**Background**

We make service machines for restaurants and sell them through dealers, who deliver, set up and repair them. Their customers lack waiting staff. They want a delivery robot that carries dishes from the kitchen to the table, and weighs each tray to know when the guests have emptied it. We expect to sell 2,000 a year.

**Goals**

- Three weighing trays for 10 kg each, with a flat area of at least 350 by 430 mm and 140 mm of free height. The dealer can set their heights.
- 1.2 m/s on the level with 30 kg; climbs ramps of 5 degrees; crosses door strips 5 mm high from rest.
- 14 hours of work on a charge, driving fully loaded half of the time. Rated power 230 W.
- A screen for the staff, and a light that shows which tray to take.
- Stops from full speed within 0.6 m, halts before a stair, and stops when it touches something. A square bump at 0.25 m/s with full load does no damage.

**Constraints**

- Passes gaps of 650 mm, turns on the spot within a circle of 700 mm, and stands no higher than 1.45 m, so that staff see over it.
- At most 50 kg, for two people to lift.
- A guest may lean on the front edge of the full top tray with 150 N.
- Indoors at 5 to 35 °C, on uneven and often wet tiles. Drinks get spilt over it, and it is wiped down daily.
- It charges from our dealers' 29.2 V, 5 A charger, made for batteries of 25.6 V nominal. The charger's plug fits a three-pole socket in a 16 mm panel hole.
- An emergency stop to ISO 13850, within reach of a standing adult.
- A dealer's fitter reaches battery, drive and electronics with hand tools.
- Parts and assembly cost at most 2,800 euros.

# The design

**What the numbers ask for**

I plan for 38 kg of robot and 30 kg of dishes: 68 kg, or 667 N. A ramp of 5 degrees takes 667 × sin 5° = 58 N, and 0.3 m/s² on top of it another 20 N. A stop at 1.4 m/s² takes 1.2² / 2.8 = 0.51 m. The tray's worst case is the hand on its front edge, far from any support. The base's is the bump.

**Keeping the tyres on a bad floor**

Two driven wheels in the middle turn the robot on the spot, and casters at the corners keep it upright. If all six stood on a rigid base, a dip under a driven wheel would take its grip. Separately sprung driven wheels would follow the floor, but their springs press equally hard at any load. Set for 270 N on the tyres, they would leave the four casters only 103 N of the empty robot's 373.

So each side gets a rocker, with the driven wheel 75 mm behind its pivot and the front caster's contact 60 mm ahead when trailing. The rear casters are fixed. With the centre of mass near the axle, the pivots carry about 0.7 of the 616 N that isn't in the hub motors. The tyres get 616 × 0.7 × 60/135 = 192 N, the hubs' own 51 N, and some 28 N from two light springs. That is two fifths of the weight, and it rises and falls with the load. The pivot stands 147 mm high, so that a stop leans on the front casters. A rubber-sleeved pin in a larger hole limits the swing to 5.2 degrees each way, about 7 mm at the wheel.

**Motors without gears**

The climb with acceleration takes 78 N × 0.0825 m / 2 = 3.2 N·m a wheel. A bought 6.5 inch hub motor gives 5 rated and 12 peak, and two of 115 W make up the 230 W. Geared motors would need their own bearings, couplings and wheels, so the cost aim decides for hubs. They have no friction brake.

The swing arm is milled aluminium, because reamed bores, an axle slot and threads on two faces meet in one block. The caster's arm is 5 mm bent steel. One cheek of 4 mm steel serves either side.

**Bumps and drops**

A bumper round the front slides on two guides. After 1 mm it opens a switch, and after 1.2 mm it meets two polyurethane stops of 420 N/mm each. In the remaining 2.8 mm they take 840 × 2.8² / 2 = 3.3 J; the loaded robot at 0.25 m/s brings 2.1 J. The 2.4 kN at full travel go through two struts into posts between the base plates. The lidar stands apart on its own three stands.

Two sensors look down at the floor, up to 0.65 m ahead of the bumper. A stop takes 0.51 m, and the casters' contacts lie 0.14 m behind the bumper's face. That leaves 0.28 m, or 0.23 s, to react.

Nothing looks backward, which saves sensors, but the robot would push on against whoever stands behind it. So a rubber contact edge, 30 mm deep, lies round the rear of the skirt and halts it. It backs at 0.1 m/s at most, and then stops in 0.1² / 2.8 = 4 mm. The edge trips after 4 mm and stands out 15 mm past the rear trim, which leaves 7 mm, or 0.07 s, to react. The robot backs only along the path it has just driven, where no stair lies.

**An arch that leans away from the dishes**

A single rear column would hold the trays as long cantilevers. An arch holds each at both sides, and its crown carries the screen. Upright, it would put screen and crown over the middle of the top tray. I lean it 9 degrees backward, so the front half of that tray stays open from above.

The frame is one hollow 6063 section, 22 by 40 mm, bent twice. Its inner wall, 9.5 mm thick, takes the threads. Eight rows of holes set the tray heights, and two dowels in each foot fix the lean.

**Weighing without a deep tray**

One central load cell would have to take the whole tilting moment of the hand. I use four 50 kg bar cells on an extruded cross carrier. Their free ends stand 114 mm apart fore and aft. With the hand in the middle of the edge, and 123 N of dishes and floating tray, each front cell gets (150 × 359 + 123 × 127) / 114 / 2 = 305 N, of a rated 490. Ridges in the carrier stop the free ends after 0.4 mm.

Two extruded spars join cells and tray. Even if they bore the hand and the front half of the dishes alone, their stress at the screw holes would be about 130 MPa, and 6061-T6 yields at 240 or more. On the top tray the tilting moment alone puts (150 × 335 + 123 × 102) / 2 / 30 = 1.0 kN on each shoulder screw in the legs, so these screws sit in reamed holes as dowels. With the weight, each shoulder presses on its 2.4 mm of frame with some 80 MPa, and 6063-T6 yields at about 170 or more.

**Covers, plates and their tools**

At 2,000 a year moulds pay for the covers. Thermoformed sheet has cheaper tools, but gives no ribs, bosses or tongues, and each cover would need brackets. The large covers are PC-ABS, 3 mm thick on the base and 2.5 on arch and head, with draft. The long ones round the base plates hang on shoulder screws, in holes that leave room for shrinkage. Hidden sheet metal is laser-cut and bent, which needs no tools of its own. Tray brackets are die cast, six to a robot.

Spills on the deck run off over the rear cover. A foam strip seals the deck, and a shut trough catches what seeps past.

**Fourteen hours from one pack**

Eight lithium iron phosphate cells in series make 25.6 V and suit the charger. With 20 Ah, nine tenths of the pack give 461 Wh, or 32.9 W for 14 hours. That decides the electronics: a 6 W computer, a 3 W screen and dimmed lights. With sensors, boards and losses all the electronics draw 21.2 W, and driving adds an estimated 11.5.

The stop button orders braking first, and two relays in series cut the drives off 1 to 1.5 s later. The head's leads run inside the left leg and the stop button's inside the right. The trays' harness lies under the right leg's cover.

**Building and opening it**

The base plate takes the rear casters, both suspension modules, the hub motors from below, the bumper unit and the lidar. Sill, fascia and upper plate follow, then arch, electronics, skirt, leg covers and head. Apart from the power switch's, the leads in the base are plugged in before cowl, rear cover and deck close the bay. Trays and battery come last.

For service the deck comes off with three screws, and then the rear cover, which lies over the power board, with two more. The battery leaves through the bottom, with the robot laid on its side.

**Check against the brief**

- Trays: met. The mat is 386 by 484 mm. The least free height is 153 mm at the brackets, and about 180 in the middle. Eight rows set the heights.
- Weighing, screen and tray lights: fitted; the weighing is to be tested.
- Speed and ramp: torque met. The motors' rated 139 rpm gives just 1.2 m/s, so the speed is to be tested with 30 kg. Grip needs a friction of about 58/270 = 0.21 on a steady climb; to be tested on wet tiles.
- Door strip: to be tested. I estimate 6 mm or more from rest with evenly spread full trays, and 5 with the loads far forward.
- 14 hours: missed with the brakes that it still needs, as the budget is 32.7 W of 32.9 without their coils. That budget is itself to be tested.
- Rated power and charger: met, with 2 × 115 W and a three-pole 16 mm socket for 30 V and 7 A.
- Stopping: 0.51 m by calculation, to be tested; it needs an estimated friction of 0.45. Stair and touch stops are to be tested too, the touch stop both ways. After a touch at full speed it runs on 0.51 m, far past the bumper's 4 mm, so how the computer slows it near people has to be worked out. Backward no sensor sees a stair, so it keeps to the path it has just driven.
- Bump: the stops' energy is met; the whole path is to be tested.
- Gap, circle, height: met, with 515 mm wide, about 646 mm swept and 1,310 mm high. The longer base that stability asks for is still to be checked against the circle of 700 mm.
- Mass: met at 38 kg, and still with a tenth more. That leaves 8 kg for the longer base, ballast, brakes and larger pack, to be checked once they are chosen.
- Leaning hand: in the middle of the edge, cells, spars and the screws in the legs hold. A hand on a corner, the carrier and the brackets are to be tested. The edge gives an estimated 7 mm, or 13 at a corner, and springs back, the price of a thin tray. About the rocker pivots the hand brings 150 × 0.157 = 24 N·m. With only that tray full, and its dishes 100 mm forward, 420 × 0.075 − 98 × 0.1 = 22 hold the rear casters down, so they can lift. The longer base must cure this too.
- Spills, daily wiping and temperature: to be tested.
- Emergency stop: about 1.26 m up, behind the screen; to be assessed to ISO 13850. From the front the screen hides it, and it has no yellow background, so it needs yellow behind it, and must move into view or be joined by a second one there, also on yellow.
- Service: met, though the robot must be laid on its side for battery and hub motors.
- Cost: not costed; all parts, with those still to be added, must be priced against the 2,800 euros. Hub motors, shared cheeks, three equal trays and untooled sheet metal serve it.

Weak spots remain. With all three loads 100 mm forward, a quick stop lifts the rear casters, so normal driving keeps to 0.5 m/s². A push of some 26 N on the screen can lift a wheel of the empty robot. Either can end in a fall onto someone, so a firm stand is missed. Casters and rocker pivots must stand further out on a longer base, all in proportion so that the tyres keep their share of the weight, with ballast low down where the turning circle leaves too little room. How far out, and how much ballast, has to be worked out for the worst loads and pushes.

Without power it creeps down a ramp, so holding there is missed. Each hub motor needs a spring-applied brake that power releases. With all that is still to be added the robot may reach 50 kg, and with 30 kg of dishes 785 N × sin 5° = 68 N pull it down the ramp. So each brake must hold at least 68 N × 0.0825 m / 2 = 2.8 N·m. A larger pack must feed the coils and drive the added weight, as the 14 hours leave no margin. The brake's room in the hub, its coil's draw and, from that, the pack's size and bay have to be worked out.

The model that follows has neither the longer base, nor the brakes and their pack, nor an emergency stop in view on yellow, and can't be released without them.

design.py (build123d, millimetres) builds the pieces and their assembly, and ends with product, the parts list, where each made piece names the folder of its shop programs. Its other words: bodies: what moves as one, the first standing still; joins: how the copies of a body hold; joints: a tree, each at 0 in the pose drawn; stops: copies that meet at the end of a range; loops: pins that close a linkage; followers: pushed along until they touch; rolls: how it runs on the floor; springs: their two ends; cables: drawn only; order: each copy with the way it comes from, and how far; show: about six seconds of the product at work; along: threaded on before the wire is fixed; bends: pressed aside as the other moves; carries: the load of its use; yearly: how many are made in a year; spec: the ratings, loads, sizes and flows of such a product; drives: what moves each axis; tools: tool points with their payload. Part 1 of 4:

FILE: design.py
"""Restaurant delivery robot: three weighing trays in a leaning arch, on a base with two hub motors and four casters.
On each side a rocker shares the load between the drive wheel and the front caster.

It drives toward -y. Base covers are built about the floor point between the drive wheels, the arch's pieces about the foot
seam of the legs (z along the legs), the head's about the middle of its face, and a tray's about the middle of its underside.
"""

from functools import cache
from math import asin, atan2, cos, degrees, hypot, radians, sin, sqrt, tan

from build123d import *


X, Y, Z = Vector(1, 0, 0), Vector(0, 1, 0), Vector(0, 0, 1)
SIDES = (1, -1)  # the robot's left and right


def both(*points):
    """Each point and its mirror image across the robot."""
    return [(side * p[0], *p[1:]) for p in points for side in SIDES]


def four(x, y, at=(0, 0)):
    return [(at[0] + i * x, at[1] + j * y) for j in (-1, 1) for i in SIDES]


WALL, THIN = 3, 2.5  # moulded walls of the base, and of arch and head
SEAM = 0.2  # each cover stands back this far from a seam
DRAFT = tan(radians(1))
CLEAR = {3: 3.4, 4: 4.5, 5: 5.5, 6: 6.6, 10: 10.5}  # clearance holes
WASHER = (10, 5.3, 1)  # ISO 7089 M5
LOCK_WASHER = {4: (8, 0.5), 5: (10, 0.6), 6: (11, 0.7)}  # DIN 6907, captive on screws with a short grip: outside and thickness
STEP_D, STEP_HOLES = 5, (5.5, 6.5)  # the shoulder of the covers' M4 screws; its hole where it sets a cover's place, and where it leaves room for shrinkage
RIM_STEP, CROWN_STEP = (WALL, 5, 10), (2.8, 7, 7.6)  # those screws in sill, skirt and trims, and in the crown: shoulder's length, thread's length, head
CLINCH_HOLE, CLINCH_NUT_HOLE = 4.2, 8.75  # for self-clinching standoffs M3 and nuts M6
RIVET_BUSH, BUSH_GRIP = {4: (7, 9.5, 3.8), 5: (8.4, 11, 4.4)}, 3  # threaded bushes for 3 mm sheet: hole, body, height

# ---- Base: outline and levels
HALF_W, FRONT, REAR, CORNER_R = 249, 256, 259, 90
SIDE_R, REAR_SIDE_R, END_R, WAIST_Y = 500, 1050, 900, -5
SILL_Z, SILL_TOP, TRIM_Z, COWL_Z = 24, 46, 181, 192
BOTTOM_Z, BOTTOM_T, UPPER_Z, UPPER_T = 27, 5, 184, 4
BOTTOM_TOP, UPPER_TOP, SKIRT_TOP = BOTTOM_Z + BOTTOM_T, UPPER_Z + UPPER_T, TRIM_Z - 0.5
SILL_IN, SILL_FORE, SILL_FLANGE, TRIM_FLANGE = 12, -14, 28, 19
# rows of a wall: height, inset all round, further inset at the front, further inset at the rear
SILL_ROWS = [(SILL_Z, SILL_IN, SILL_FORE, 0), (SILL_TOP, 2, -9, 0)]
FASCIA_ROWS = [(SILL_TOP, 2, 4.5, 0), (88, 2.7, 5.5, 0), (SKIRT_TOP, 4.4, 33, 0)]
SKIRT_ROWS = [(SILL_Z, SILL_IN, 0, 14), (SILL_TOP, 3.9, 0, 14), (SKIRT_TOP, 1.4, 0, 0)]
COWL_ROWS = [(COWL_Z, 0.6, 0, 0), (440, 9, 70, 16)]
SILL_SCREWS = both((62, -246), (160, -227), (218, -97))
SKIRT_SCREWS = both((40, 222), (96, 218), (222, 97))
FRONT_TRIM_SCREWS = both((70, -241), (193, -201), (225, -112))
REAR_TRIM_SCREWS = both((70, 244), (202, 209), (235, 54))
SKIRT_RIBS, RIB_T = both((22, 240), (125, 232), (218, 160), (234, 100), (240, 30)), 1.5
PEG, PEG_PLAY, PEG_TOP = (5.6, 11.2), 0.25, UPPER_Z - 1  # each rib ends in a peg, between these insets, that stands in the trim's flange, clear of the upper plate
FRONT_LUGS, REAR_LUGS = both((35, -240), (130, -228), (212, -150), (236, -40)), both((45, 240), (160, 226), (226, 130), (238, 42))
LUG_IN, LUG_T, LUG_TOP, LUG_NOTCH = 9.5, 2.2, COWL_Z + 2.7, 5  # lugs of the trim that back the rims of cowl and rear cover
VENTS = [(x, z) for x in range(-90, 91, 15) if abs(x) > 20 for z in (150, 135)]
SOCKET_Z, SOCKET_D, VENT_D = 142, 16, 6  # charging socket
EDGE_DEPTH, EDGE_Z, EDGE_END, EDGE_PORT = 30, (48, 73), 188, (32, 60)  # contact edge round the rear of the skirt; it covers the hole for its lead

# ---- Fascia: lidar slot, pillars, camera pockets
SLOT_Z, PLATEAU_Z, PLATEAU_HALF, PLATEAU_FOOT = 126, 138, 48, 62
SLOT_WALL = (251, 124, -30)  # half axes and centre of the slot's elliptic back wall
SLOT_LID = (226, 109)  # half axes of the opening behind it
PILLAR_R, PILLAR_Y, POCKET_Z, POCKET_TOP, POCKET_BOTTOM = 20, -152, 97, 106, 80
CAMERA_AT, CAMERA_YAW, CAMERA_TILT = (105, -205, 112), 34, 20
WINDOW, CAMERA = (72, 20), (78, 18, 16)
CAMERA_PITCH, CAMERA_BOSS_BACK, CAMERA_BOSS_Z, CAMERA_BRACKET_T, DRIVER_HOLE = 44, 35, 116, 1.5, 9
CAMERA_PORT = (16, 8.5)  # passes a USB type C plug, 12.35 x 6.5 over its mould
FASCIA_SCREWS = both((28, -143), (221, -64))
FASCIA_RIBS, TOE_T, TOE_PLAY = both((240, -20)), 1.8, 0.5  # a rib beside each drive wheel ends in a toe that stands in a notch of the bottom plate
TOE, TOE_Z, TOE_LEAD = (6, 14.5, 21), BOTTOM_Z + 0.5, 1.5  # insets of the toe's outer edge at its root and tip, inside the sill, and of its inner edge
LIDAR_Y, LIDAR_Z, LIDAR_NECK, LIDAR_BASE = -179, 111, 36, 48
LIDAR_SCREWS, LIDAR_PLAY, SHELF_T = four(18, 18, (0, LIDAR_Y)), 1.5, 2
LIDAR_STANDS, STAND_L, STAND_STUD, LEVEL_NUT_T = [*both((36, -186)), (0, -146)], 70, 16, 3.2  # the shelf is levelled between two nuts on each
DROP_X, DROP_AT, DROP_TILT, DROP_SENSOR, DROP_PITCH = 95, (-192, 190), 37, (28, 12, 10), 16  # two sensors look down through the slot's ceiling
DROP_WINDOW, DROP_WINDOW_Y, DROP_SCREW_Y, DROP_T = (32, 42), -205, -166, 1.5
DROP_SCREWS = [(side * DROP_X + x, DROP_SCREW_Y) for side in SIDES for x in (DROP_PITCH / 2, -DROP_PITCH / 2)]

# ---- Bumper
BUMPER_Z, BUMPER_TOP, BUMPER_END, BUMPER_TRAVEL = 48, 88, -70, 4
BUMPER_MID = (BUMPER_Z + BUMPER_TOP) / 2
BUMPER_FACE, BUMPER_LAND = (-12, -4), (-2.8, 3.8)  # inset and front inset of its face, and of its inner edges, which stand 5 off the fascia
BUMPER_EDGE_Y, GATE_PAD = sum(BUMPER_LAND) - FRONT, (5, 1.2)  # a flat for the mould's gate, under the middle of its lower edge
GUIDE_X, GUIDE_D, BUMPER_BOSS_Y, SENSOR_Y, SENSOR_T = 40, 8, -246, -223, 3
GUIDE_BUSH = (GUIDE_D, 10, 15, 15)  # bore, outside, flange, length
GUIDE_STEP = SENSOR_Y - 1 - BUMPER_TRAVEL - BUMPER_BOSS_Y
GUIDE_L, GUIDE_BODY_D = GUIDE_STEP + BUMPER_TRAVEL + GUIDE_BUSH[3], 11
SWITCH_X, SWITCH_Y, SWITCH_Z, SWITCH_D, SWITCH_THREAD, SWITCH_BODY = 135, -215, 74, 12, 20, (22, 14, 7)
PLUNGER_D, PLUNGER_L, PLUNGER_Y, PLUNGER_TRAVEL = 8, 24, -251, 15  # it trips at 1
BUMPER_SPRING = {"wire": 1, "outer": 14, "active_coils": 5, "free_length": 29, "fitted_length": GUIDE_STEP + BUMPER_TRAVEL}
SENSOR_SCREWS = both((42, -203))
# Past the switches' trip the bumper meets two bump stops, which take 3.3 J in the rest of its travel. A strut behind each leads its 1.2 kN to a post between both plates
STRUT_X, STRUT, BUMP_STOP, BUMP_STUD, BUMP_GAP, BUMPER_POST = 20, (8, 85), (16, 20), 10, 1.2, 16
STRUTS = both((STRUT_X, BUMPER_MID))
BUMPER_POSTS = both((STRUT_X, SENSOR_Y + SENSOR_T + STRUT[1] + BUMPER_POST / 2))

# ---- Cowl, rear cover and deck. A rail runs from the middle of the robot to above the leg's seam.
COWL_RAILS = [
    [(0, -262, 216), (90, -258, 216), (160, -243, 217), (214, -205, 223), (242, -136, 249), (252, -80, 296), (252, -52, 346), (251, -38, 387), (250, -28, 432)],  # beyond the crease
    [(0, -234, 239), (84, -229, 239), (148, -213, 240), (190, -182, 247), (215, -134, 271), (228, -92, 310), (232, -69, 353), (233, -56, 391), (232, -46, 435)],  # top of the crease's chamfer
    [(0, -173, 284), (73, -163, 284), (131, -142, 286), (172, -120, 293), (198, -101, 308), (212, -85, 329), (218, -72, 357), (219, -62, 392), (219, -52, 436)],  # outer edge of the rim
    [(0, -162, 287), (69, -153, 287), (125, -134, 289), (164, -114, 297), (188, -98, 311), (201, -85, 331), (207, -73, 358), (208, -63, 393), (208, -53, 437)],  # crest of the rim
    [(0, -138, 277), (62, -129, 277), (112, -111, 279), (147, -91, 286), (171, -71, 301), (185, -51, 323), (192, -29, 351), (193, -14, 385), (193, -4, 429)],  # inside the bowl
]
REAR_RAILS = [  # beyond the horns
    [(0, 272, 232), (90, 268, 232), (165, 255, 232), (225, 215, 234), (256, 155, 249), (262, 100, 275), (262, 67, 303), (262, 53, 333), (262, 49.5, 365), (262, 48.5, 400)],
    [(0, 116, 283), (60, 116, 283), (105, 116, 284), (140, 115, 290), (165, 109, 300), (180, 94, 313), (186, 74, 329), (188, 58, 347), (188, 50.5, 371), (188, 49, 400)],
]
BOWL_HALF, BOWL_FRONT, BOWL_Y, BOWL_REAR, BOWL_R = 197.2, 108, -42, 128, 62
LEDGE_Z, LEDGE_W, LEDGE_REAR = 258, 22, 92
GUTTER_H, DAM_T = 4, 2  # a shut trough on each half of the ledge catches what seeps past the deck's seal
LAP, LAP_DEPTH, LAP_PLAY, LAP_TOP = 3, 1.7, 0.15, 330  # the rear cover's tongue inside the cowl
GATE_RIB, GATE_IN = (9, 1.8, 50), 6.5  # a rib inside the rim of cowl, rear cover and head back (reach, thickness, height) takes the gate this far in, clear of the seam
DECK_Z, DECK_FLAT, DECK_R, DECK_GAP = 279, 100, 205, 0.5
DECK_RIM, DECK_RIM_T, DECK_SEAL = (2, 11), 1.4, (3, 6)  # inset and depth of its rim; the foam strip on it, free
DECK_SCREWS = [(0, 113), *both((150, 109))]
DECK_FEET = both((105, -121))
COWL_SCREWS, REAR_SCREWS = both((55, -135), (163, -88)), both((186, 72))
RECESS, RECESS_Y, RECESS_SINK = (140, 120), -15, 1.5
FLAP, FLAP_Y, FLAP_Z = (26, 24), -12, 227  # cap of the service port, on the left side
FLAP_T, FLAP_PLAY, FLAP_PORT, FLAP_PORT_Y, FLAP_STUD_D, FLAP_STUD_Y = 1.3, 0.2, (22, 13), -3, 3, 8  # its flange, plug and stud
FLAP_BEAD, STUD_BARB = [(0, -3.1), (0.3, -3.7), (0.3, -4.3), (-0.4, -5.2)], 0.5  # rise and depth
NAIL_NOTCH = (9, 4, 2)  # width, height and depth
POWER_SWITCH, POWER_D = (-70, 213), 19  # in the upright back of the rear cover

# ---- Arch
LEAN, ARCH_Y, ARCH_Z = 9, 24, 380
ARCH = Pos(0, ARCH_Y, ARCH_Z) * Rot(-LEAN, 0, 0)
BASE_SEAM = 21  # the covers of the base part this far behind the frame's middle
LEG_L, CROWN_RISE, CROWN_X, CROWN_TAPER = 686, 22, 118, 0.25
SHELL_FLARE, LINER_FLARE = 1.01, 0.99  # draft at the feet of the crown
INNER_X, PART_X, LEG_REAR, BAND_ANGLE, BEVEL_ANGLE = 200, 208, 25, 7, 27
LEG_FOOT, LEG_HEAD = (241, 219, -88, 26), (231, 216, -39, 10)  # outer face, edge of the front band, nose, width of the inner chamfer
FRAME_X, FRAME_T, FRAME_D, FRAME_WALL, FRAME_LAND, FRAME_FOOT = INNER_X + THIN, 22, 40, 2.5, 9.5, -190
BEND_Z, FRAME_R = LEG_L + CROWN_RISE, FRAME_X + FRAME_T / 2 - CROWN_X
FRAME_TOP = BEND_Z + FRAME_R + FRAME_T / 2
HOLE_ROWS, HOLE_PAIR, HOLE_APEX, APEX_D = [400, *range(455, 876, 70)], 15, 17, 7
HOLE_SLIDE = 2.2  # a liner hangs from its top screws, so its other holes are so much longer than wide, for its shrinkage and for heat
LIMITER = (9.5, 6.5, THIN + 0.1)  # an oval steel sleeve in each screw hole of the liners
FITTED_SCREW, FITTED_HOLE, FITTED_SINK = (6, 9, 7), 6.03, 2.8  # a tray screw's shoulder, its length and its thread's; it is a dowel in bracket and frame
LEG_SOCKET_D, LEG_SOCKET_HEAD, LEG_SOCKET_EAR = 8, (16, 11, 4.5), (10.5, 2)  # behind the third hole of each row in use, in the right leg
HARNESS_NOTCH, SLACK_LOOPS, SLACK_Y = (6, 3.8), ((125, 150), (375, 400)), -46  # the trays' harness lies on the frame's outer face
SEAT_X = FRAME_X - LIMITER[2]  # where the trays' brackets bear
TRAY_ROWS = [HOLE_ROWS[k] for k in (0, 4, 7)]
LEG_SCREWS, LEG_TOP_SCREWS = [(-29, z) for z in (100, 267, 478)], both((11, 655))
LEG_SINK, LEG_BOSS_X = (6.2, 3.2), INNER_X + 5.7  # the screws between the trays lie sunk
LEG_RIBS, LEG_RIB_REAR, TONGUE = (65, 199, 340, 570), 12, (1.1, 2.5)
CROWN_SCREW_ANGLE, CROWN_SCREW_Y = 10, 13
CROWN_TOP_SCREWS, NECK_SCREWS, NECK_WINDOW = both((37, 9)), both((21, -11), (21, 6)), (60, 40)
FOOT_T, FOOT_X, FOOT_HALF, FOOT_TOP = 3, 158, 60, 252
FOOT_PAIR, FOOT_ROWS, FOOT_BOLTS = 11, (207, 226, 245), four(9, 48, (177, 0))
FOOT_DOWELS = [(FOOT_PAIR, FOOT_ROWS[0]), (-FOOT_PAIR, FOOT_ROWS[-1])]
FOOT_SCREWS = [p for p in both(*((FOOT_PAIR, z) for z in FOOT_ROWS)) if p not in FOOT_DOWELS]
DOWEL, DOWEL_SEAT, DOWEL_HOLE, DOWEL_SLOT = (6, 12), 5.98, 6.02, (7.5, 6.04)  # ISO 2338, pressed into the frame; the upper one stands in a slot of the foot
DOWEL_LINE = degrees(atan2(FOOT_ROWS[-1] - FOOT_ROWS[0], -2 * FOOT_PAIR))
FRAME_PORT_X, FRAME_PORT_Z, FRAME_PORT_D, NECK_PORT_D, NECK_PORT_Y = FRAME_X + 13.3, -150, 12, 12, -3  # cable holes
PORT_BUSH, NECK_WASHER = (10.4, FRAME_PORT_D, 14.5, 4), (9, 4.3, 0.8)

# ---- Trays
TRAY_W, TRAY_L, TRAY_R, TRAY_BOW, TRAY_SIDE_R = 397, 495, 26, 1400, 30000
TRAY_FLOOR, TRAY_EDGE, LIP_TOP, RIM_TOP, RIM_W, RIM_END, LIP_HALF = 13, 15, 18, 21, 4, 213, 86
PAN_T, MAT_T, LIGHT_HALF = 2, 1.5, 174
TRAY_UNDER = TRAY_FLOOR - WALL
CARRIER_L, CARRIER_W, CARRIER_H, CARRIER_FLOOR, CARRIER_LIP, FLOAT_GAP = 391, 140, 11, 4, 4, 3
CAP_T, CAP_TAB = 2, (8, 6)  # the carrier's end caps
CELL, CELL_PITCH, CELL_X, CELL_Y = (55, 12.7), 40, 135, 37
CELL_FEET, CELL_PLACES, CELL_HEADS = (four(CELL_X, CELL_Y + k * CELL_PITCH / 2, (0, CARRIER_W / 2)) for k in (-1, 0, 1))
CELL_RISE, CELL_SEAT, STOP_GAP, STOP_W = 1, 11, 0.4, 6  # ridges in the carrier: seats for the cells, and overload stops under their free ends
CELL_Z = CARRIER_FLOOR - CARRIER_H + CELL_RISE
TRAY_RIBS, RIB_ENDS = (-170, -60, 60, 170), (-215, 225)
CROSS_RIBS, CROSS_HALF, LEAD_NOTCH = (-150, -90, -25, 25, 115, 165), 106, (6, 2.2)
SPAR_W, SPAR_BORE, SPAR_LEG, SPAR_FLANGE, SPAR_SEAT = 44, 16, 2, 1.6, CELL_Z + CELL[1] + WASHER[2]  # a washer on each cell's free end keeps the spar off the rest of it
SPAR_SCREWS = both(*((16, y) for y in (-195, -25, 195)))
LOW_HEAD, HEAD_POCKET = (9, 1.5), (11, 1.7)  # the screws that hold spars to cells, and their room in the top
FLANGE_SCREWS, RIB_SCREWS = [(side * CELL_X + x, y) for side in SIDES for x, y in SPAR_SCREWS], both((30, CROSS_RIBS[2]), (30, CROSS_RIBS[-1]))
PAN_SCREWS = FLANGE_SCREWS + RIB_SCREWS
BRACKET, BRACKET_T, BRACKET_DROP, BRACKET_X, BRACKET_PAIR = (36, 48, 31), 4, 21, 24, 11
BRACKET_SLOT, BRACKET_PLAY = 28, 1  # room to pull the tray's plug; the brackets slide on the carrier to meet the legs
CARRIER_PORT_X, PAN_PORTS, PORT_D = -184, both((80, CARRIER_W / 2)), 16  # cable holes
CARRIER_BUSH, PAN_BUSH = (14.4, PORT_D, 19, CARRIER_FLOOR + 1), (14.4, PORT_D, 19, PAN_T + 1)
TRAY_BOARD, TRAY_BOARD_AT, TRAY_BOARD_Z, PCB_T = (70, 44), (0, CARRIER_W / 2), 4, 1.6
TRAY_BOARD_HOLES, TRAY_PLUG_Y = [(-30, -17), (30, 17)], 8.5
TRAY_Z = [z + BRACKET_DROP + CARRIER_H for z in TRAY_ROWS]

# ---- Head
HEAD_TILT, HEAD_Y, HEAD_Z = 12, 89, 1216
HEAD = Pos(0, HEAD_Y, HEAD_Z) * Rot(90 - HEAD_TILT, 0, 0)
HEAD_W, HEAD_H, HEAD_R, HEAD_BOW, CHIN = 268, 196, 32, 2500, 12
BEZEL_D, HEAD_D, BACK_SLOPE, GLASS_IN, GLASS_T = 10, 28, 30, 5, 1.5
LCD = (229, 149, 5)  # 10.1 inch module
HEAD_SCREWS, HEAD_JOINT = both((121, -56), (121, 42)), -12  # a driver passes under and over the crown
POD_HALF, POD_TOP, POD_D, POD_FRONT, POD_TAPER, NECK_T = 48, 48, 89, HEAD_D - 4, 5, 3
STOP_BACK, STOP_D, STOP_L = 60, 22, 32  # the stop button stands on the pod, behind the screen
POD_SCREWS = four(18, 9, (0, 16))
DISPLAY_BOARD, DISPLAY_Z, DISPLAY_SCREWS = (126, 70), -18, four(58, 30, (0, 10))
SPEAKERS, SPEAKER_D, AERIALS = both((84, -20)), 34, both((50, 57))

# ---- Running gear
WHEEL_R, TYRE_W, TRACK, RIM_R, AXLE_D, AXLE_FLATS = 82.5, 42, 390, 64, 16, 14
CHEEK_X, CHEEK_T, CHEEK_FLANGE, CHEEK_HALF, CHEEK_FOOT, CHEEK_WAIST = 130, 4, 27, 100, 86, (150, 160)
CHEEK_SCREWS = [(113, y) for y in (-60, -20, 20, 60)]
# Each swing arm is a rocker, with the hub motor behind its pivot and the front caster ahead of it, so the tyres carry about two fifths of the weight at any load.
# The pivot stands high: a stop then leans on the front casters, and the rear ones stay down.
ARM_X, ARM_W, ARM_H, ARM_NOSE, ARM_TAIL, ARM_TILT, AXLE_SINK, LEAD_IN = 150, 30, 50, -108, 24, 25, 6.5, 0.5
TAIL_STEP = 5  # behind the axle the arm is so much lower, under the damper's spring seat
ARM = Pos(0, 0, WHEEL_R) * Rot(-ARM_TILT, 0, 0) * Pos(0, 0, -AXLE_SINK)
ARM_PIVOT, ARM_BUFFER, ARM_EYE = (-95, 33), (-42, 19), (-12, 38)  # along the arm, and above its underside
NOSE_SCREWS = both((8, 8), (8, 21))  # across the arm, and above its underside
PIVOT, BUFFER, LOW_EYE = ((ARM * Pos(0, *p)).position for p in (ARM_PIVOT, ARM_BUFFER, ARM_EYE))
PIVOT_D, PIVOT_BUSH, PIVOT_KEY = 12, (12, 14, 20, 13), (5, 6)
PIVOT_COLLAR, PIVOT_THREAD, PIVOT_RUNOUT, CLIP = (22, ARM_X - ARM_W / 2 - 1.1 - CHEEK_X), (10, 17), 2.5, (9, 18.5, 1.1)
BUFFER_D, BUFFER_BORE, BUFFER_L, BUFFER_HOLE, SHOULDER_D, EYE_BORE = 15, 11.6, 32, 25, 8, 7.97
SWING = degrees(2 * asin((BUFFER_HOLE - BUFFER_D) / 4 / (BUFFER - PIVOT).length))
AXLE_SCREWS, AXLE_PLATE, EYE_POCKET = four(8, 14), (34, 46, 6), (31, 10.2, 21.5)
EYE_W, DAMPER_L, DAMPER_LEAN, SPRING_SEAT, COLLAR = 9.8, 100, 60, 29, (30, 20, 5)
DAMPER_WAY = Vector(0, sin(radians(DAMPER_LEAN)), cos(radians(DAMPER_LEAN)))
TOP_EYE = LOW_EYE + DAMPER_WAY * DAMPER_L
EYE_SPACER, EYE_HOLE = (12, SHOULDER_D + 0.2, 15), 6.2
WHEEL_SPRING = {"wire": 2, "outer": 26, "active_coils": 7, "free_length": 68, "fitted_length": 54}  # 23 N, which moves 14 N from the casters to each tyre; its collar trims that share
CASTER_X, CASTER_Y, CASTER_H, CASTER_R, CASTER_W, TRAIL, CASTER_PLATE, CASTER_PITCH = 137, 155, 80, 31.5, 22, 20, (50, 2.5), 36
CASTERS, CASTER_OPENING, CASTER_SHIFT = four(CASTER_X, CASTER_Y), 57, 9  # the front ones move so far fore and aft with their rockers
FRONT_CASTERS, REAR_CASTERS, CASTER_SCREWS = CASTERS[:2], CASTERS[2:], four(CASTER_PITCH / 2, CASTER_PITCH / 2)
CASTER_ARM_T, CASTER_ARM_W, CASTER_ARM_TAPER, CASTER_ARM_BITE = 5, 56, (14, 30, 38), 20
BRIDGE_T, BRIDGE_W, BRIDGE_X, BRIDGE_END, BRIDGE_SCREWS = 3, 58, 76, 168, four(52, 17)
POST_D, POST_Z, POST_TAP = 14, CASTER_H + BRIDGE_T, 14
POST_L = UPPER_Z - POST_Z

# ---- Electrics
BATTERY, BAY_GAP, LID, LID_SCREWS = (140, 220, 132), 1, (180, 236, 3), four(81, 80)
STRAP_T, STRAP_W, STRAP_END_W, STRAP_HALF, STRAP_SCREWS, PAD_T = 1.5, 90, 64, 97, four(87, 32), 3
DOCK_Y, DOCK, DOCK_FLANGE, DOCK_TAIL, DOCK_SCREWS = 80, (28, 12, 15), (56, 16, 4), (20, 10, 11), both((21, 80))  # the socket onto which the pack slides
DOCK_LEAD, WELL_LEAD, WELL_SPARE, DOCK_FLOAT = 2.5, 1.5, 2, 2  # chamfers of its nose and of the pack's well, room under the nose, and room to float sideways
DOCK_GROMMET, DOCK_RISE = (4, 10, 13), 2  # it hangs in two soft grommets: bore, hole, flange, and the flanges' thickness
HANDHOLD = (70, 100, 26)
BATTERY_TOP = BOTTOM_Z + BATTERY[2]
COMPUTER, COMPUTER_Y, DRIVER, DRIVER_Y, EAR = (130, 100, 45), -66, (130, 90, 32), 45, 12
COMPUTER_SCREWS, DRIVER_SCREWS = four(71, 30, (0, COMPUTER_Y)), four(71, 36, (0, DRIVER_Y))
POWER_BOARD, POWER_AT, POWER_Z, POWER_HOLES = (190, 80), (70, 172), UPPER_Z + 10, [*four(90, 35), (24, -35), (24, 35)]
GROMMETS, GROMMET = [*both((89, 0), (90, -112)), (50, 102), (-80, 150), (32, 226)], (14, 18, 23)  # bore, hole, flange
POWER_PLUGS = {"battery": (-77, -30.2), "drive": (13, -30.2), "control": (6, 33), "computer": (56, -32), "head": (75, -32), "charge": (-88, -9), "power": (-88, 12),
               "stop": (-75, 33), "bumper": (-61, 33), "trays": (88, 14), "gauge": (76, 33), "edge": (-38, 33)}
SPACER_L = LEDGE_Z - UPPER_TOP
UPPER_VENTS = [(x, 190) for x in (-170, -150, -130, -110)]


# ======== Shapes that several pieces share
def rod(at, way, d, length, end_d=None):
    """A cylinder, or a cone that ends at end_d, from a point along a direction."""
    plane = Plane(Vector(*at), z_dir=way)
    return Solid.make_cone(d / 2, end_d / 2, length, plane) if end_d else Solid.make_cylinder(d / 2, length, plane)


def boss(at, way, d, length):
    """A moulded boss or core pin: d across at its tip, and growing by the draft toward its root."""
    return rod(at, way, d, length, d + 2 * DRAFT * length)


def block(x0, x1, y0, y1, z0, z1):
    return Solid.make_box(x1 - x0, y1 - y0, z1 - z0, Plane((x0, y0, z0)))


def ruled(*wires):
    return Solid.make_loft(list(wires), ruled=True)


def prism(wire, way):
    return Solid.extrude(Face(wire), way)


def blade(x0, x1, t, tip, root):
    """An upright moulded rib along x: t thick at the height tip, and growing by a small draft toward the height root."""
    rim = [(x0, -1, -1), (x1, 1, -1), (x1, 1, 1), (x0, -1, 1)]
    return ruled(*(polygon((x + i * g, j * (t / 2 + g), z) for x, i, j in rim) for g, z in ((0, tip), (0.55 * DRAFT * abs(root - tip), root))))


def polygon(points):
    return Wire.make_polygon([Vector(*p) for p in points])


def oblong(w, h, r, at=(0, 0, 0)):
    """A rectangle with round corners; with r = h / 2 a slot."""
    edges, corners = [], [Vector(*at) + Vector(i * (w / 2 - r), j * (h / 2 - r)) for i, j in ((1, 1), (-1, 1), (-1, -1), (1, -1))]
    for k, (a, b) in enumerate(zip(corners, corners[1:] + corners[:1])):
        edges.append(Edge.make_circle(r, Plane(a), 90 * k, 90 * k + 90))
        if (b - a).length > 0.01:
            edges.append(Edge.make_line(edges[-1] @ 1, edges[-1] @ 1 + (b - a)))
    return Wire(edges)


def bowed(z, half, front, rear, corner, side_r, end_r, waist=0, rear_side_r=None):
    """An outline of tangent arcs: bowed sides and ends, round corners. The sides may be bowed otherwise behind the waist."""
    widest, turns = Vector(half, waist, z), []
    for end, way, r in ((front, -1, side_r), (rear, 1, rear_side_r or side_r)):
        side, hub = widest - X * r, Vector(0, way * (end - end_r), z)
        a, b, d, u = r - corner, end_r - corner, (hub - side).length, (hub - side).normalized()
        along = (a * a - b * b + d * d) / (2 * d)
        centre = side + u * along + Z.cross(u) * (way * sqrt(a * a - along * along))
        on_side, on_end = side + (centre - side) * (r / a), hub + (centre - hub) * (end_r / b)
        turns.append([on_end, centre + ((on_side + on_end) / 2 - centre).normalized() * corner, on_side])
        if rear_side_r:
            turns[-1].append(side + ((on_side + widest) / 2 - side).normalized() * r)
    left = [*turns[0], widest, *turns[1][::-1]]
    points = [*left, Vector(0, rear, z), *(Vector(-p.X, p.Y, z) for p in left[::-1]), Vector(0, -front, z), left[0]]
    return Wire([Edge.make_three_point_arc(*points[k:k + 3]) for k in range(0, len(points) - 1, 2)])


def plan(z, inset=0, fore=0, aft=0):
    """The base's outline at a height."""
    return bowed(z, HALF_W - inset, FRONT - inset - fore, REAR - inset - aft, CORNER_R - inset, SIDE_R - inset, END_R - inset, WAIST_Y, REAR_SIDE_R - inset)


def wall(rows, depth, below=0, above=0):
    """What lies more than depth inside a wall through these rows, run on below and above them (or cut short, if negative)."""
    rows = [list(r) for r in rows]
    for end, near, more in ((0, 1, below), (-1, -2, above)):
        rows[end] = [u + (u - v) * more / abs(rows[end][0] - rows[near][0]) for u, v in zip(rows[end], rows[near])]
    return ruled(*(plan(z, inset + depth, fore, aft) for z, inset, fore, aft in rows))


def on_outline(x, y):
    """The place on the base's outline that is nearest to a point inside it; its x points inward."""
    edge = plan(0).closest_points(Vertex(x, y, 0))[0]
    return Plane(edge, x_dir=Vector(x, y) - edge, z_dir=Z)


def on_end(y):
    """The middle of a cover's end; its x points inward."""
    return Plane((0, y, 0), x_dir=(0, -y, 0), z_dir=Z)


def gate_rib(end, rim, way):
    """Inside a cover's end, level with its rim. way: 1 if the cover stands above that rim, -1 if it hangs below."""
    reach, t, high = GATE_RIB
    return on_end(end) * blade(0, reach, t, rim, rim + way * high)


def on_rear_wall(rows, x, z):
    """A place on the back of a wall between its last two rows, square to it."""
    (z0, inset0, _, aft0), (z1, inset1, _, aft1) = rows[-2:]
    lean = (inset0 + aft0 - inset1 - aft1) / (z1 - z0)
    radius, y = END_R - inset0 - (inset1 - inset0) * (z - z0) / (z1 - z0), REAR - inset0 - aft0 + lean * (z - z0)
    return Plane((x, y - radius + sqrt(radius**2 - x * x), z), z_dir=(x / radius, 1, -lean))


def before_seam(gap=SEAM):
    return ARCH * block(-400, 400, -500, BASE_SEAM - gap, -500, 100)


def behind_seam(gap=SEAM):
    return ARCH * block(-400, 400, BASE_SEAM + gap, 500, -500, 100)


def below_legs(gap=SEAM):
    return ARCH * block(-450, 450, -600, 600, -600, -gap)


def inset_polygon(points, depth):
    """A convex section (counter-clockwise), drawn in by depth."""
    points, out = [Vector(*p) for p in points], []
    for a, b, c in zip(points[-1:] + points, points, points[1:] + points[:1]):
        m, n = Z.cross(b - a).normalized(), Z.cross(c - b).normalized()
        out.append(b + (m + n) * (depth / (1 + m.dot(n))))
    return [(p.X, p.Y) for p in out]


def bent(line, t, width):
    """Sheet of thickness t, bent at an inside radius t along a middle line of (x, z) points; width lies evenly about y = 0."""
    points, sides = [Vector(x, -width / 2, z) for x, z in line], []
    ways = [(b - a).normalized() for a, b in zip(points, points[1:])]
    for off in (t / 2, -t / 2):
        edges, start = [], points[0] + ways[0].cross(Y) * off
        for corner, u, v in zip(points[1:], ways, ways[1:]):
            back = 1.5 * t * tan(radians(u.get_angle(v)) / 2)
            p, q = corner - u * back + u.cross(Y) * off, corner + v * back + v.cross(Y) * off
            edges, start = [*edges, Edge.make_line(start, p), Edge.make_tangent_arc(p, u, q)], q
        sides.append([*edges, Edge.make_line(start, points[-1] + ways[-1].cross(Y) * off)])
    ends = [Edge.make_line(sides[0][k] @ u, sides[1][k] @ u) for k, u in ((0, 0), (-1, 1))]
    return prism(Wire([*sides[0], *sides[1], *ends]), Y * width)


def turned(profile, bore=0):
    """A round solid about z from (diameter, z) points."""
    points = [(bore / 2, 0, profile[0][1]), *((d / 2, 0, z) for d, z in profile), (bore / 2, 0, profile[-1][1])]
    return Solid.revolve(Face(polygon(points)), 360, Axis.Z)


def hexagon(flats, z, height):
    return prism(polygon((flats / sqrt(3) * cos(radians(a)), flats / sqrt(3) * sin(radians(a)), z) for a in range(0, 360, 60)), Z * height)


def sided(side):
    return Rot(0, 0, 90 - 90 * side)


def holes(points, d, z0, z1):
    """Upright holes in the piece that is being built."""
    add([rod((x, y, z0), Z, d, z1 - z0) for x, y in points], mode=Mode.SUBTRACT)


def step_holes(screws, z0, z1):
    """Holes for the shoulder screws of a long moulding: the middle pair, listed first, sets its place, and the others have more room."""
    for places, d in zip((screws[:2], screws[2:]), STEP_HOLES):
        holes(places, d, z0, z1)


def seat(at, way, x_dir=None):
    """The place of a screw, nut or bush: its z points away from the work."""
    return Plane(Vector(*at), x_dir=x_dir, z_dir=way).location


# ======== Lower covers
def make_sill():
    """The lower step of the bumper: a shallow cup round the front of the bottom plate."""
    with BuildPart() as sill:
        add(wall(SILL_ROWS, 0))
        add(wall(SILL_ROWS, WALL + 0.3, -WALL, 2), mode=Mode.SUBTRACT)
        add(prism(plan(SILL_Z - 1, SILL_FLANGE, SILL_FORE), Z * 6), mode=Mode.SUBTRACT)
        add(before_seam(), mode=Mode.INTERSECT)
        step_holes(SILL_SCREWS, SILL_Z - 1, BOTTOM_Z + 1)
    return sill.part


SKIRT_HOLES = [(on_rear_wall(SKIRT_ROWS, x, z), d) for x, z, d in [(0, SOCKET_Z, SOCKET_D + 0.5), *((*p, VENT_D) for p in [*VENTS, EDGE_PORT])]]


def make_skirt(drilled=True):
    """Screwed under the bottom plate; the pegs of its ribs hold its top edge in the rear trim."""
    aft = SKIRT_ROWS[0][3]
    ribbed = wall(SKIRT_ROWS, WALL / 2, -2) - ruled(plan(SILL_Z + 1, SILL_IN + 1.2, 0, aft), plan(TRIM_Z, PEG[1] + 0.2))
    with BuildPart() as skirt:
        add(wall(SKIRT_ROWS, 0))
        add(wall(SKIRT_ROWS, WALL, -WALL, 2), mode=Mode.SUBTRACT)
        add(prism(plan(SILL_Z - 1, SILL_FLANGE, 0, aft), Z * 6), mode=Mode.SUBTRACT)
        add(behind_seam(), mode=Mode.INTERSECT)
        holes(REAR_CASTERS, 2 * CASTER_OPENING, SILL_Z - 1, BOTTOM_Z + 1)
        for place in (on_outline(*p) for p in SKIRT_RIBS):
            add([(place * blade(0, 35, RIB_T, UPPER_Z, SILL_Z)) & ribbed, place * blade(*PEG, RIB_T - 0.1, PEG_TOP, SKIRT_TOP - 1)])
        step_holes(SKIRT_SCREWS, SILL_Z - 1, BOTTOM_Z + 1)
        if drilled:
            add([rod(p.origin + p.z_dir, -p.z_dir, d, 6) for p, d in SKIRT_HOLES], mode=Mode.SUBTRACT)
    return skirt.part


def camera_plane(side):
    """The face of a camera pocket: x along it, y up it, z the way the camera looks."""
    yaw, tilt = radians(side * CAMERA_YAW), radians(CAMERA_TILT)
    return Plane((side * CAMERA_AT[0], *CAMERA_AT[1:]), x_dir=(cos(yaw), sin(yaw), 0), z_dir=(sin(yaw) * cos(tilt), -cos(yaw) * cos(tilt), sin(tilt)))


def camera_level(side):
    """The same place on the floor, not tilted: x the way the camera looks, z up."""
    return Pos(side * CAMERA_AT[0], CAMERA_AT[1], 0) * Rot(0, 0, side * CAMERA_YAW - 90)


def camera_pocket(side, depth):
    low, top, flare = POCKET_Z - depth, SLOT_Z + 8, (POCKET_TOP - POCKET_BOTTOM) / 2 / (SLOT_Z - POCKET_Z)
    half = POCKET_BOTTOM / 2 + depth * (hypot(1, flare) - flare)
    section = Face(polygon((-40, y, z) for y, z in ((-half, low), (half, low), (half + flare * (top - low), top), (-half - flare * (top - low), top))))
    section = section.fillet_2d(8 + depth, section.vertices().sort_by(Axis.Z)[:2])
    return (camera_level(side) * Solid.extrude(section, X * 140)) & (camera_plane(side) * block(-90, 90, -90, 90, -depth, 150))


def ellipse(a, b, y, z):
    return Wire([Edge.make_ellipse(a, b, Plane((0, y, z), x_dir=X, z_dir=Z), start, start + 180) for start in (0, 180)])


@cache
def fascia_body(depth):
    """All that lies more than depth under the fascia's skin."""
    low, top, (a, b, y) = SLOT_Z - 10, SKIRT_TOP - depth, SLOT_WALL
    lean, ramp = DRAFT * (top - low), (PLATEAU_FOOT - PLATEAU_HALF) / (PLATEAU_Z - SLOT_Z)
    half, crest = PLATEAU_HALF - depth * (hypot(1, ramp) - ramp), PLATEAU_Z - depth
    plateau = prism(polygon((x, -280, z) for x, z in [*both((half, crest)), *both((half + ramp * (crest - low), low))[::-1]]), Y * 150)
    back = ruled(ellipse(a - depth, b - depth, y, low), ellipse(a - depth - lean, b - depth - lean, y, top))
    back = back.fuse(block(-280, 280, y - 15, 60, low, top))
    r, web = PILLAR_R - depth, [*both((PILLAR_R - depth - 1 - lean, top)), *both((PILLAR_R - depth - 1, low))[::-1]]
    pillars = [rod((x, PILLAR_Y, low), Z, 2 * r, top - low, 2 * (r - lean)) for x in (CASTER_X, -CASTER_X)]
    pillars += [prism(polygon((x + u, PILLAR_Y, z) for u, z in web), Y * 50) for x in (CASTER_X, -CASTER_X)]
    floor = block(-280, 280, -280, 60, 0, SLOT_Z - depth).fuse(plateau).cut(*(camera_pocket(side, depth) for side in SIDES))
    return wall(FASCIA_ROWS, depth, 2 if depth else 0, 2) & floor.fuse(back, *pillars)


CAMERA_BOSSES = [(camera_level(side) * Pos(-CAMERA_BOSS_BACK, y * CAMERA_PITCH / 2, CAMERA_BOSS_Z)).position for side in SIDES for y in SIDES]
BUMPER_GATES = both(((GUIDE_X + STRUT_X) / 2, (GUIDE_X - STRUT_X) / 2 + 10, BUMPER_MID + 10), (SWITCH_X, 9, SWITCH_Z + 8))  # notches for the bumper's bosses: place, half width and top


def bumper_gate(x, half, top, more=0):
    return prism(polygon((x + u, -270, z) for u, z in [*both((half + more, top + more)), *both((half + more + 2, SILL_TOP - 3))[::-1]]), Y * 40)


def fascia_rib(x, y):
    """It keeps the side wall off the drive wheel: the plate's notch stops its toe inward, and the sill outward."""
    (root, tip, reach), (_, low, _, _), (_, high, _, _), top = TOE, FASCIA_ROWS[0], FASCIA_ROWS[-1], SKIRT_TOP - WALL / 2
    toe = [(root, SILL_TOP), (tip, TOE_Z), (reach - TOE_LEAD, TOE_Z), (reach + TOE_LEAD, TOE_Z + 2 * TOE_LEAD)]
    side = polygon((u, -WALL, z) for u, z in [*toe, (reach + TOE_LEAD, top), (high + WALL / 2, top), (low + WALL / 2, SILL_TOP)])
    return on_outline(x, y) * (blade(0, reach, TOE_T, TOE_Z, SKIRT_TOP) & prism(side, Y * 2 * WALL))


def make_fascia():
    """The dark front of the base, with the floor and back wall of the lidar slot, two pillars and two camera pockets."""
    with BuildPart() as fascia:
        add(fascia_body(0))
        add(fascia_body(WALL), mode=Mode.SUBTRACT)
        add(before_seam(), mode=Mode.INTERSECT)
        add(prism(ellipse(*SLOT_LID, SLOT_WALL[2], SKIRT_TOP - 6), Z * 8), mode=Mode.SUBTRACT)
        add(prism(oblong(LIDAR_NECK + 2 * LIDAR_PLAY, LIDAR_NECK + 2 * LIDAR_PLAY, 3, (0, LIDAR_Y, PLATEAU_Z - 5)), Z * 7), mode=Mode.SUBTRACT)
        add([camera_plane(side) * prism(oblong(*WINDOW, 7, (0, 0, -WALL - 0.5)), Z * 4) for side in SIDES], mode=Mode.SUBTRACT)
        add([bumper_gate(*gate) for gate in BUMPER_GATES], mode=Mode.SUBTRACT)
        add([fascia_rib(*p) for p in FASCIA_RIBS])
        add([boss(p, Z, 6.5, SLOT_Z - 1 - CAMERA_BOSS_Z) for p in CAMERA_BOSSES])
        add([boss(p + Z * 8, -Z, 2.2, 9) for p in CAMERA_BOSSES], mode=Mode.SUBTRACT)
        add([boss((x, y, z), way, 7, length) for x, y in FASCIA_SCREWS for z, way, length in ((UPPER_Z, -Z, 4.5), (UPPER_Z - 13, Z, 7.5))])
        add([boss((x, y, UPPER_Z - 11), Z, 2.6, 12) for x, y in FASCIA_SCREWS], mode=Mode.SUBTRACT)
    return fascia.part


def bumper_body(depth):
    """A band with a chamfer above and below; it runs on inward past the bumper's edges."""
    face, land = (BUMPER_FACE[0] + depth, BUMPER_FACE[1]), (BUMPER_LAND[0] + 1, BUMPER_LAND[1] + 1.4)
    return ruled(plan(BUMPER_Z + 1.1 * depth, *land), plan(BUMPER_Z + 5 + depth / 2, *face), plan(BUMPER_TOP - 7 - depth / 2, *face), plan(BUMPER_TOP - 1.1 * depth, *land))


def bumper_clearance(more=0):
    return prism(plan(0, BUMPER_LAND[0] - more, BUMPER_LAND[1]), Z * 140)


def make_bumper():
    """It slides on two guides onto two bump stops in a square hit; in a corner hit its wing bends onto the switch of that side."""
    with BuildPart() as bumper:
        add(bumper_body(0))
        add(block(-GATE_PAD[0] / 2, GATE_PAD[0] / 2, BUMPER_EDGE_Y - GATE_PAD[1], BUMPER_EDGE_Y + 0.5, BUMPER_Z + 0.3, BUMPER_Z + 2))
        add([bumper_body(WALL), bumper_clearance(), block(-300, 300, BUMPER_END, 300, 0, 140)], mode=Mode.SUBTRACT)
        for x, tip, z, d, core in both((GUIDE_X, BUMPER_BOSS_Y, BUMPER_MID, 15, 5.2), (STRUT_X, SENSOR_Y - BUMP_STOP[1] - BUMP_GAP, BUMPER_MID, 14, 8), (SWITCH_X, PLUNGER_Y, SWITCH_Z, 10, 5.2)):
            face_y = -FRONT + sum(BUMPER_FACE) + x * x / (2 * END_R)
            add(boss((x, tip, z), -Y, d, tip - face_y - 2))
            add(boss((x, face_y + 4, z), Y, core, tip - face_y), mode=Mode.SUBTRACT)
        add([rod((x, BUMPER_BOSS_Y, BUMPER_MID), -Y, 6, 9) for x in (GUIDE_X, -GUIDE_X)], mode=Mode.SUBTRACT)  # for M5 heat-set inserts
    return bumper.part


def trim_lug(x, y):
    """It rises through a notch of the upper plate, and stands just inside the rim of the cover above."""
    place, (z0, inset, _, _), (z1, top_inset, fore, aft) = on_outline(x, y), *COWL_ROWS
    lean = (top_inset - inset + abs(place.x_dir.Y) * (fore if y < 0 else aft)) / (z1 - z0)
    clear = inset + WALL + lean * (LUG_TOP - COWL_Z) + SEAM
    return place * (blade(2, LUG_IN, LUG_T, LUG_TOP, UPPER_Z - 1) - block(0, clear, -LUG_T, LUG_T, COWL_Z - 0.5, LUG_TOP + 1))

def trim(half, screws, lugs, pegs=()):
    """The copper-coloured strip: an angle whose flange lies under the upper plate."""
    slot = block(PEG[0] - PEG_PLAY, PEG[1] + PEG_PLAY, -RIB_T / 2 - PEG_PLAY, RIB_T / 2 + PEG_PLAY, TRIM_Z - 1, UPPER_Z + 1)
    with BuildPart() as strip:
        add(ruled(plan(TRIM_Z, 0.3), plan(COWL_Z - SEAM)))
        add([ruled(plan(UPPER_Z, WALL), plan(COWL_Z + 1, WALL - 0.2)), prism(plan(TRIM_Z - 1, TRIM_FLANGE), Z * 6), *(on_outline(*p) * slot for p in pegs)], mode=Mode.SUBTRACT)
        add(half, mode=Mode.INTERSECT)
        add([trim_lug(*p) for p in lugs])
        step_holes(screws, TRIM_Z - 1, UPPER_Z + 1)
    return strip.part


def make_front_trim():
    return trim(before_seam(0.1), FRONT_TRIM_SCREWS, FRONT_LUGS)


def make_rear_trim():
    return trim(behind_seam(0.1), REAR_TRIM_SCREWS, REAR_LUGS, SKIRT_RIBS)


# ======== Upper covers of the base
def under_rails(rails, depth, way):
    """All that lies more than depth under the bands between these rails. way: 1 if they are open toward the rear, -1 toward the front."""
    rails = [[Vector(-x, y, z) for x, y, z in rail[:0:-1]] + [Vector(*p) for p in rail] for rail in rails]
    last, sunk = len(rails[0]) - 1, []
    for k, rail in enumerate(rails):
        sunk.append([])
        for i, p in enumerate(rail):
            along = rail[min(i + 1, last)] - rail[max(i - 1, 0)]
            normals = [along.cross(b[i] - a[i]).normalized() * way for a, b in zip(rails, rails[1:])]
            m, n = normals[max(k - 1, 0)], normals[min(k, len(normals) - 1)]
            sunk[-1].append(p - (m + n) * (depth / (1 + m.dot(n))))
    sunk = [[Vector(p.X * 1.02, p.Y * 1.02, 120) for p in sunk[0]], *sunk, [Vector(p.X * 0.9, p.Y * 0.9, LEDGE_Z + 8) for p in sunk[-1]]]
    wires = []
    for k, rail in enumerate(sunk):
        corners = [rail[-1], *(Vector(p.X, way * (200 - 10 * k), p.Z) for p in (rail[-1], rail[0])), rail[0]]
        wires.append(Wire([Edge.make_spline(rail, parameters=list(range(last + 1))), *(Edge.make_line(p, q) for p, q in zip(corners, corners[1:]))]))
    return ruled(*wires)


def bowl_outline(z, grow=0, rear=BOWL_REAR):
    """The bowl between the legs: half an ellipse at the front, straight along the legs."""
    grow += DRAFT * (z - LEDGE_Z)
    a, r, rear = BOWL_HALF + grow, BOWL_R + grow, rear + grow
    edges = [Edge.make_ellipse(a, BOWL_FRONT + grow, Plane((0, BOWL_Y, z), x_dir=X, z_dir=Z), 180, 360), Edge.make_line((a, BOWL_Y, z), (a, rear - r, z))]
    edges += [Edge.make_circle(r, Plane((a - r, rear - r, z)), 0, 90), Edge.make_line((a - r, rear, z), (r - a, rear, z))]
    return Wire([*edges, Edge.make_circle(r, Plane((r - a, rear - r, z)), 90, 180), Edge.make_line((-a, rear - r, z), (-a, BOWL_Y, z))])


def bowl(depth):
    return ruled(bowl_outline(LEDGE_Z + WALL - depth, depth), bowl_outline(450, depth))


def ledge_outline(z, grow=0):
    return bowl_outline(z, grow - LEDGE_W, LEDGE_REAR + LEDGE_W)


def ledge_opening():
    return prism(ledge_outline(LEDGE_Z - 1), Z * 6)


def gutter(way):
    """The lip along the ledge's opening, and a dam at each end of it. way: -1 before the seam, 1 behind it."""
    low, top = LEDGE_Z + WALL - 1, LEDGE_Z + WALL + GUTTER_H
    lip = ruled(ledge_outline(low, 2.4), ledge_outline(top, 2)) - ruled(ledge_outline(low - 1, 0.3), ledge_outline(top + 1, 0.4))
    y = row_y(top) + BASE_SEAM / cos(radians(LEAN)) + way * (DAM_T / 2 + 1.5)
    dams = [Pos(0, y) * sided(side) * blade(BOWL_HALF - LEDGE_W + 1, BOWL_HALF + 1, DAM_T, top - 0.2, low) for side in SIDES]
    return [lip & (behind_seam() if way > 0 else before_seam()), *dams]


def lap(depth, ahead, top):
    """What lies more than depth under both side walls, at the seam and so far ahead of it."""
    near = wall(COWL_ROWS, depth, 2) & behind_seam(-ahead) & before_seam(-1)
    return [near & (sided(side) * block(HALF_W - 15, 300, -100, 100, COWL_Z - 1, top)) for side in SIDES]


@cache
def cowl_body(depth):
    return (wall(COWL_ROWS, depth, 2 if depth else 0) & under_rails(COWL_RAILS, depth, 1) & before_seam(-5) & below_legs(-5)) - bowl(depth)


FLAP_PLANE = Plane((HALF_W - 2, FLAP_Y, FLAP_Z), x_dir=Y, z_dir=X)


def flap_cut(w, h, r, y=0, inside=-7, outside=4):
    """An opening in the cowl's side, with draft toward the outside."""
    return FLAP_PLANE * ruled(*(oblong(w + 2 * DRAFT * z, h + 2 * DRAFT * z, r + DRAFT * z, (0, y, z)) for z in (inside, outside)))


def flap_seat():
    """The recess for the cap's flange, the notch for a fingernail under its lower edge, the port, and the hole for the stud."""
    recess = flap_cut(FLAP[0] + 2 * FLAP_PLAY, FLAP[1] + 2 * FLAP_PLAY, 2 + FLAP_PLAY) - wall(COWL_ROWS, FLAP_T)
    notch = flap_cut(*NAIL_NOTCH[:2], 1.5, -FLAP[1] / 2 - 0.7) - wall(COWL_ROWS, NAIL_NOTCH[2])
    return [recess, notch, flap_cut(*FLAP_PORT, 2, FLAP_PORT_Y), FLAP_PLANE * rod((0, FLAP_STUD_Y, -7), Z, FLAP_STUD_D, 11)]


def make_flap():
    """A soft cap whose flange lies in a recess. A bead holds it shut; open, it hangs by its barbed stud."""
    (w, h), root, (*_, (_, end)) = FLAP_PORT, -1, FLAP_BEAD
    plug = ruled(*(oblong(w + 2 * g, h + 2 * g, 2 + g, (0, FLAP_PORT_Y, z)) for g, z in [(0, root), *FLAP_BEAD]))
    stem, barb = FLAP_STUD_D - FLAP_PLAY, FLAP_STUD_D + 2 * STUD_BARB
    stud = Pos(0, FLAP_STUD_Y) * turned([(stem - 1, end - 1.5), (barb, end + 0.6), (barb, end + 1.2), (stem, end + 1.7), (stem, root)])
    with BuildPart() as flap:
        add((flap_cut(*FLAP, 2) & wall(COWL_ROWS, 0)) - wall(COWL_ROWS, FLAP_T))
        add([FLAP_PLANE * plug, FLAP_PLANE * stud])
        add(FLAP_PLANE * ruled(*(oblong(w - 2 * g, h - 2 * g, 1, (0, FLAP_PORT_Y, z)) for g, z in ((1.5, end - 1), (1.7, root - 1)))), mode=Mode.SUBTRACT)
    return flap.part


def make_cowl():
    """The grey front: a sloping brow with a rim, which sweeps up into the feet of both legs."""
    with BuildPart() as cowl:
        add(cowl_body(0) & before_seam() & below_legs())
        add([cowl_body(WALL) - gate_rib(-FRONT, COWL_Z, 1), ledge_opening()], mode=Mode.SUBTRACT)
        for room in (*flap_seat(), *lap(LAP_DEPTH, LAP + 0.5, LAP_TOP + 1)):
            add(room, mode=Mode.SUBTRACT)
        add(gutter(-1))
        holes(COWL_SCREWS, CLEAR[4], LEDGE_Z - 1, LEDGE_Z + WALL + 1)
    return cowl.part


@cache
def rear_body(depth):
    return (wall(COWL_ROWS, depth, 2 if depth else 0) & under_rails(REAR_RAILS, depth, -1) & behind_seam(-5) & below_legs(-5)) - bowl(depth)


POWER_PLANE = on_rear_wall(COWL_ROWS, *POWER_SWITCH)


def make_rear_cover(drilled=True):
    """The dark back, with a horn that rises behind each leg. What is spilt on the deck runs off over it."""
    with BuildPart() as cover:
        add(rear_body(0) & behind_seam() & below_legs())
        add([tongue & block(-300, 300, -100, 100, COWL_Z, 400) for tongue in lap(LAP_DEPTH + LAP_PLAY, LAP, LAP_TOP)])
        add([rear_body(WALL) - gate_rib(REAR, COWL_Z, 1), ledge_opening()], mode=Mode.SUBTRACT)
        add(gutter(1))
        holes(REAR_SCREWS + DECK_SCREWS, CLEAR[4], LEDGE_Z - 1, LEDGE_Z + WALL + 1)
        if drilled:
            add(POWER_PLANE * rod((0, 0, 1), -Z, POWER_D + 0.5, 6), mode=Mode.SUBTRACT)
    return cover.part


def under_deck(depth):
    """All that lies more than depth under the deck's dished face."""
    z, r = DECK_Z - depth, DECK_R + depth
    arc = [Vector(DECK_FLAT + r * sin(radians(a)), -200, z + r - r * cos(radians(a))) for a in (0, 18, 36)]
    other = [Vector(-p.X, p.Y, p.Z) for p in arc]
    feet = [arc[2], Vector(arc[2].X, -200, 230), Vector(other[2].X, -200, 230), other[2]]
    edges = [Edge.make_line(other[0], arc[0]), Edge.make_three_point_arc(*arc), Edge.make_three_point_arc(*other), *(Edge.make_line(p, q) for p, q in zip(feet, feet[1:]))]
    return prism(Wire(edges), Y * 400)


def deck_body(depth):
    recess = ruled(*(oblong(RECESS[0] + 2 * g, RECESS[1] + 2 * g, 4 + g, (0, RECESS_Y, z)) for g, z in ((depth, DECK_Z - RECESS_SINK - depth), (depth + 0.3, DECK_Z + 2))))
    return under_deck(depth) - recess


DECK_SEAT = LEDGE_Z + 2 * WALL  # where the heads of the deck's screws bear


def round_deck(grow, more, top, low, draft=0):
    """A band along the bowl's outline, from grow outward to more, between two depths under the deck's face. draft leans its inner face in."""
    heights = (DECK_Z - DECK_RIM[1] - 1, DECK_Z + 40)
    outer, inner = (ruled(*(bowl_outline(z + past, g - lean * (z - heights[0])) for z, past in zip(heights, (-end, end)))) for g, lean, end in ((more, 0, 0), (grow, draft, 1)))
    return ((outer - inner) & under_deck(top)) - under_deck(low)


def make_deck():
    """The closed lid over the electronics, with a shallow recess in its middle, and a rim that carries its seal."""
    with BuildPart() as deck:
        add(deck_body(0) & ruled(*(bowl_outline(z, -DECK_GAP - 2 * DRAFT * (z - DECK_Z)) for z in (DECK_Z - 8, DECK_Z + 40))))
        add(deck_body(WALL), mode=Mode.SUBTRACT)
        add(round_deck(-DECK_RIM[0] - DECK_RIM_T, -DECK_RIM[0], 1, DECK_RIM[1], 1.6 * DRAFT))
        add([boss((x, y, LEDGE_Z + WALL), Z, 13, 40) & under_deck(1) for x, y in DECK_SCREWS])
        add([boss((x, y, LEDGE_Z + WALL), Z, 7, DECK_Z - 1 - LEDGE_Z - WALL) for x, y in DECK_FEET])
        add([boss((x, y, DECK_SEAT), Z, 8.2, 40) for x, y in DECK_SCREWS] + [boss((x, y, DECK_Z - WALL), -Z, 3, 20) for x, y in DECK_FEET], mode=Mode.SUBTRACT)
        holes(DECK_SCREWS, CLEAR[4], LEDGE_Z, DECK_SEAT + 1)
    return deck.part


# ======== Arch
def leg_section(sizes, depth):
    """Across the left leg: inner face, chamfer, nose, front band, two bevels, outer face and rear."""
    outer, band, nose, chamfer_w = sizes
    band_y = nose + (band - PART_X) * tan(radians(BAND_ANGLE))
    bevel_y = band_y + (outer - 6 - band) * tan(radians(BEVEL_ANGLE))
    points = [(INNER_X, nose + chamfer_w), (PART_X - 3, nose + 3), (PART_X, nose), (band, band_y), (outer - 6, bevel_y), (outer, bevel_y + 7)]
    points += [(outer, LEG_REAR - 4.5), (outer - 3, LEG_REAR - 1.2), (PART_X, LEG_REAR + 0.5), (INNER_X + 3, LEG_REAR - 0.8), (INNER_X, LEG_REAR - 4)]
    return [(PART_X if outside[0] == PART_X else x, y) for outside, (x, y) in zip(points, inset_polygon(points, depth))]


def leg_body(depth):
    body = ruled(*(polygon((x, y, z) for x, y in leg_section(sizes, depth)) for sizes, z in ((LEG_FOOT, 0), (LEG_HEAD, LEG_L))))
    return body if depth else body & block(0, 300, -100, 100, SEAM, LEG_L - SEAM)


def row_y(z):
    """Where the frame's middle is at a height."""
    return ARCH_Y + (z - ARCH_Z) * tan(radians(LEAN))


def on_arch(y, z):
    p = (ARCH.inverse() * Pos(0, y, z)).position
    return p.Y, p.Z


TRAY_HOLES = [on_arch(row_y(z) + side * HOLE_PAIR, z) for z in HOLE_ROWS for side in SIDES]
APEX_HOLES = [on_arch(row_y(z), z + HOLE_APEX) for z in HOLE_ROWS]
LEG_SOCKETS, HARNESS_Y = [APEX_HOLES[HOLE_ROWS.index(row)] for row in TRAY_ROWS], APEX_HOLES[0][0]


def leg_lap(grow=0):
    """The liner's tongues along the nose and the rear seam; grown, the shell's rebates for them."""
    (t, high), bars = TONGUE, []
    for corner, out in ((2, -1), (8, 1)):
        section = [(0, 0.1 - 10 * grow), (high + grow, 0.15 - 10 * grow), (high + grow, t + 0.05 + grow), (0, t + 0.1 + grow)]
        ends = [(leg_section(sizes, THIN)[corner][1], z) for sizes, z in ((LEG_FOOT, 0), (LEG_HEAD, LEG_L))]
        bar = ruled(*(polygon((PART_X + x - (0 if x else grow), y + out * u, z) for x, u in section) for y, z in ends))
        bars.append(bar if grow else bar & block(0, 300, -100, 100, 1, LEG_L - 1))
    return bars
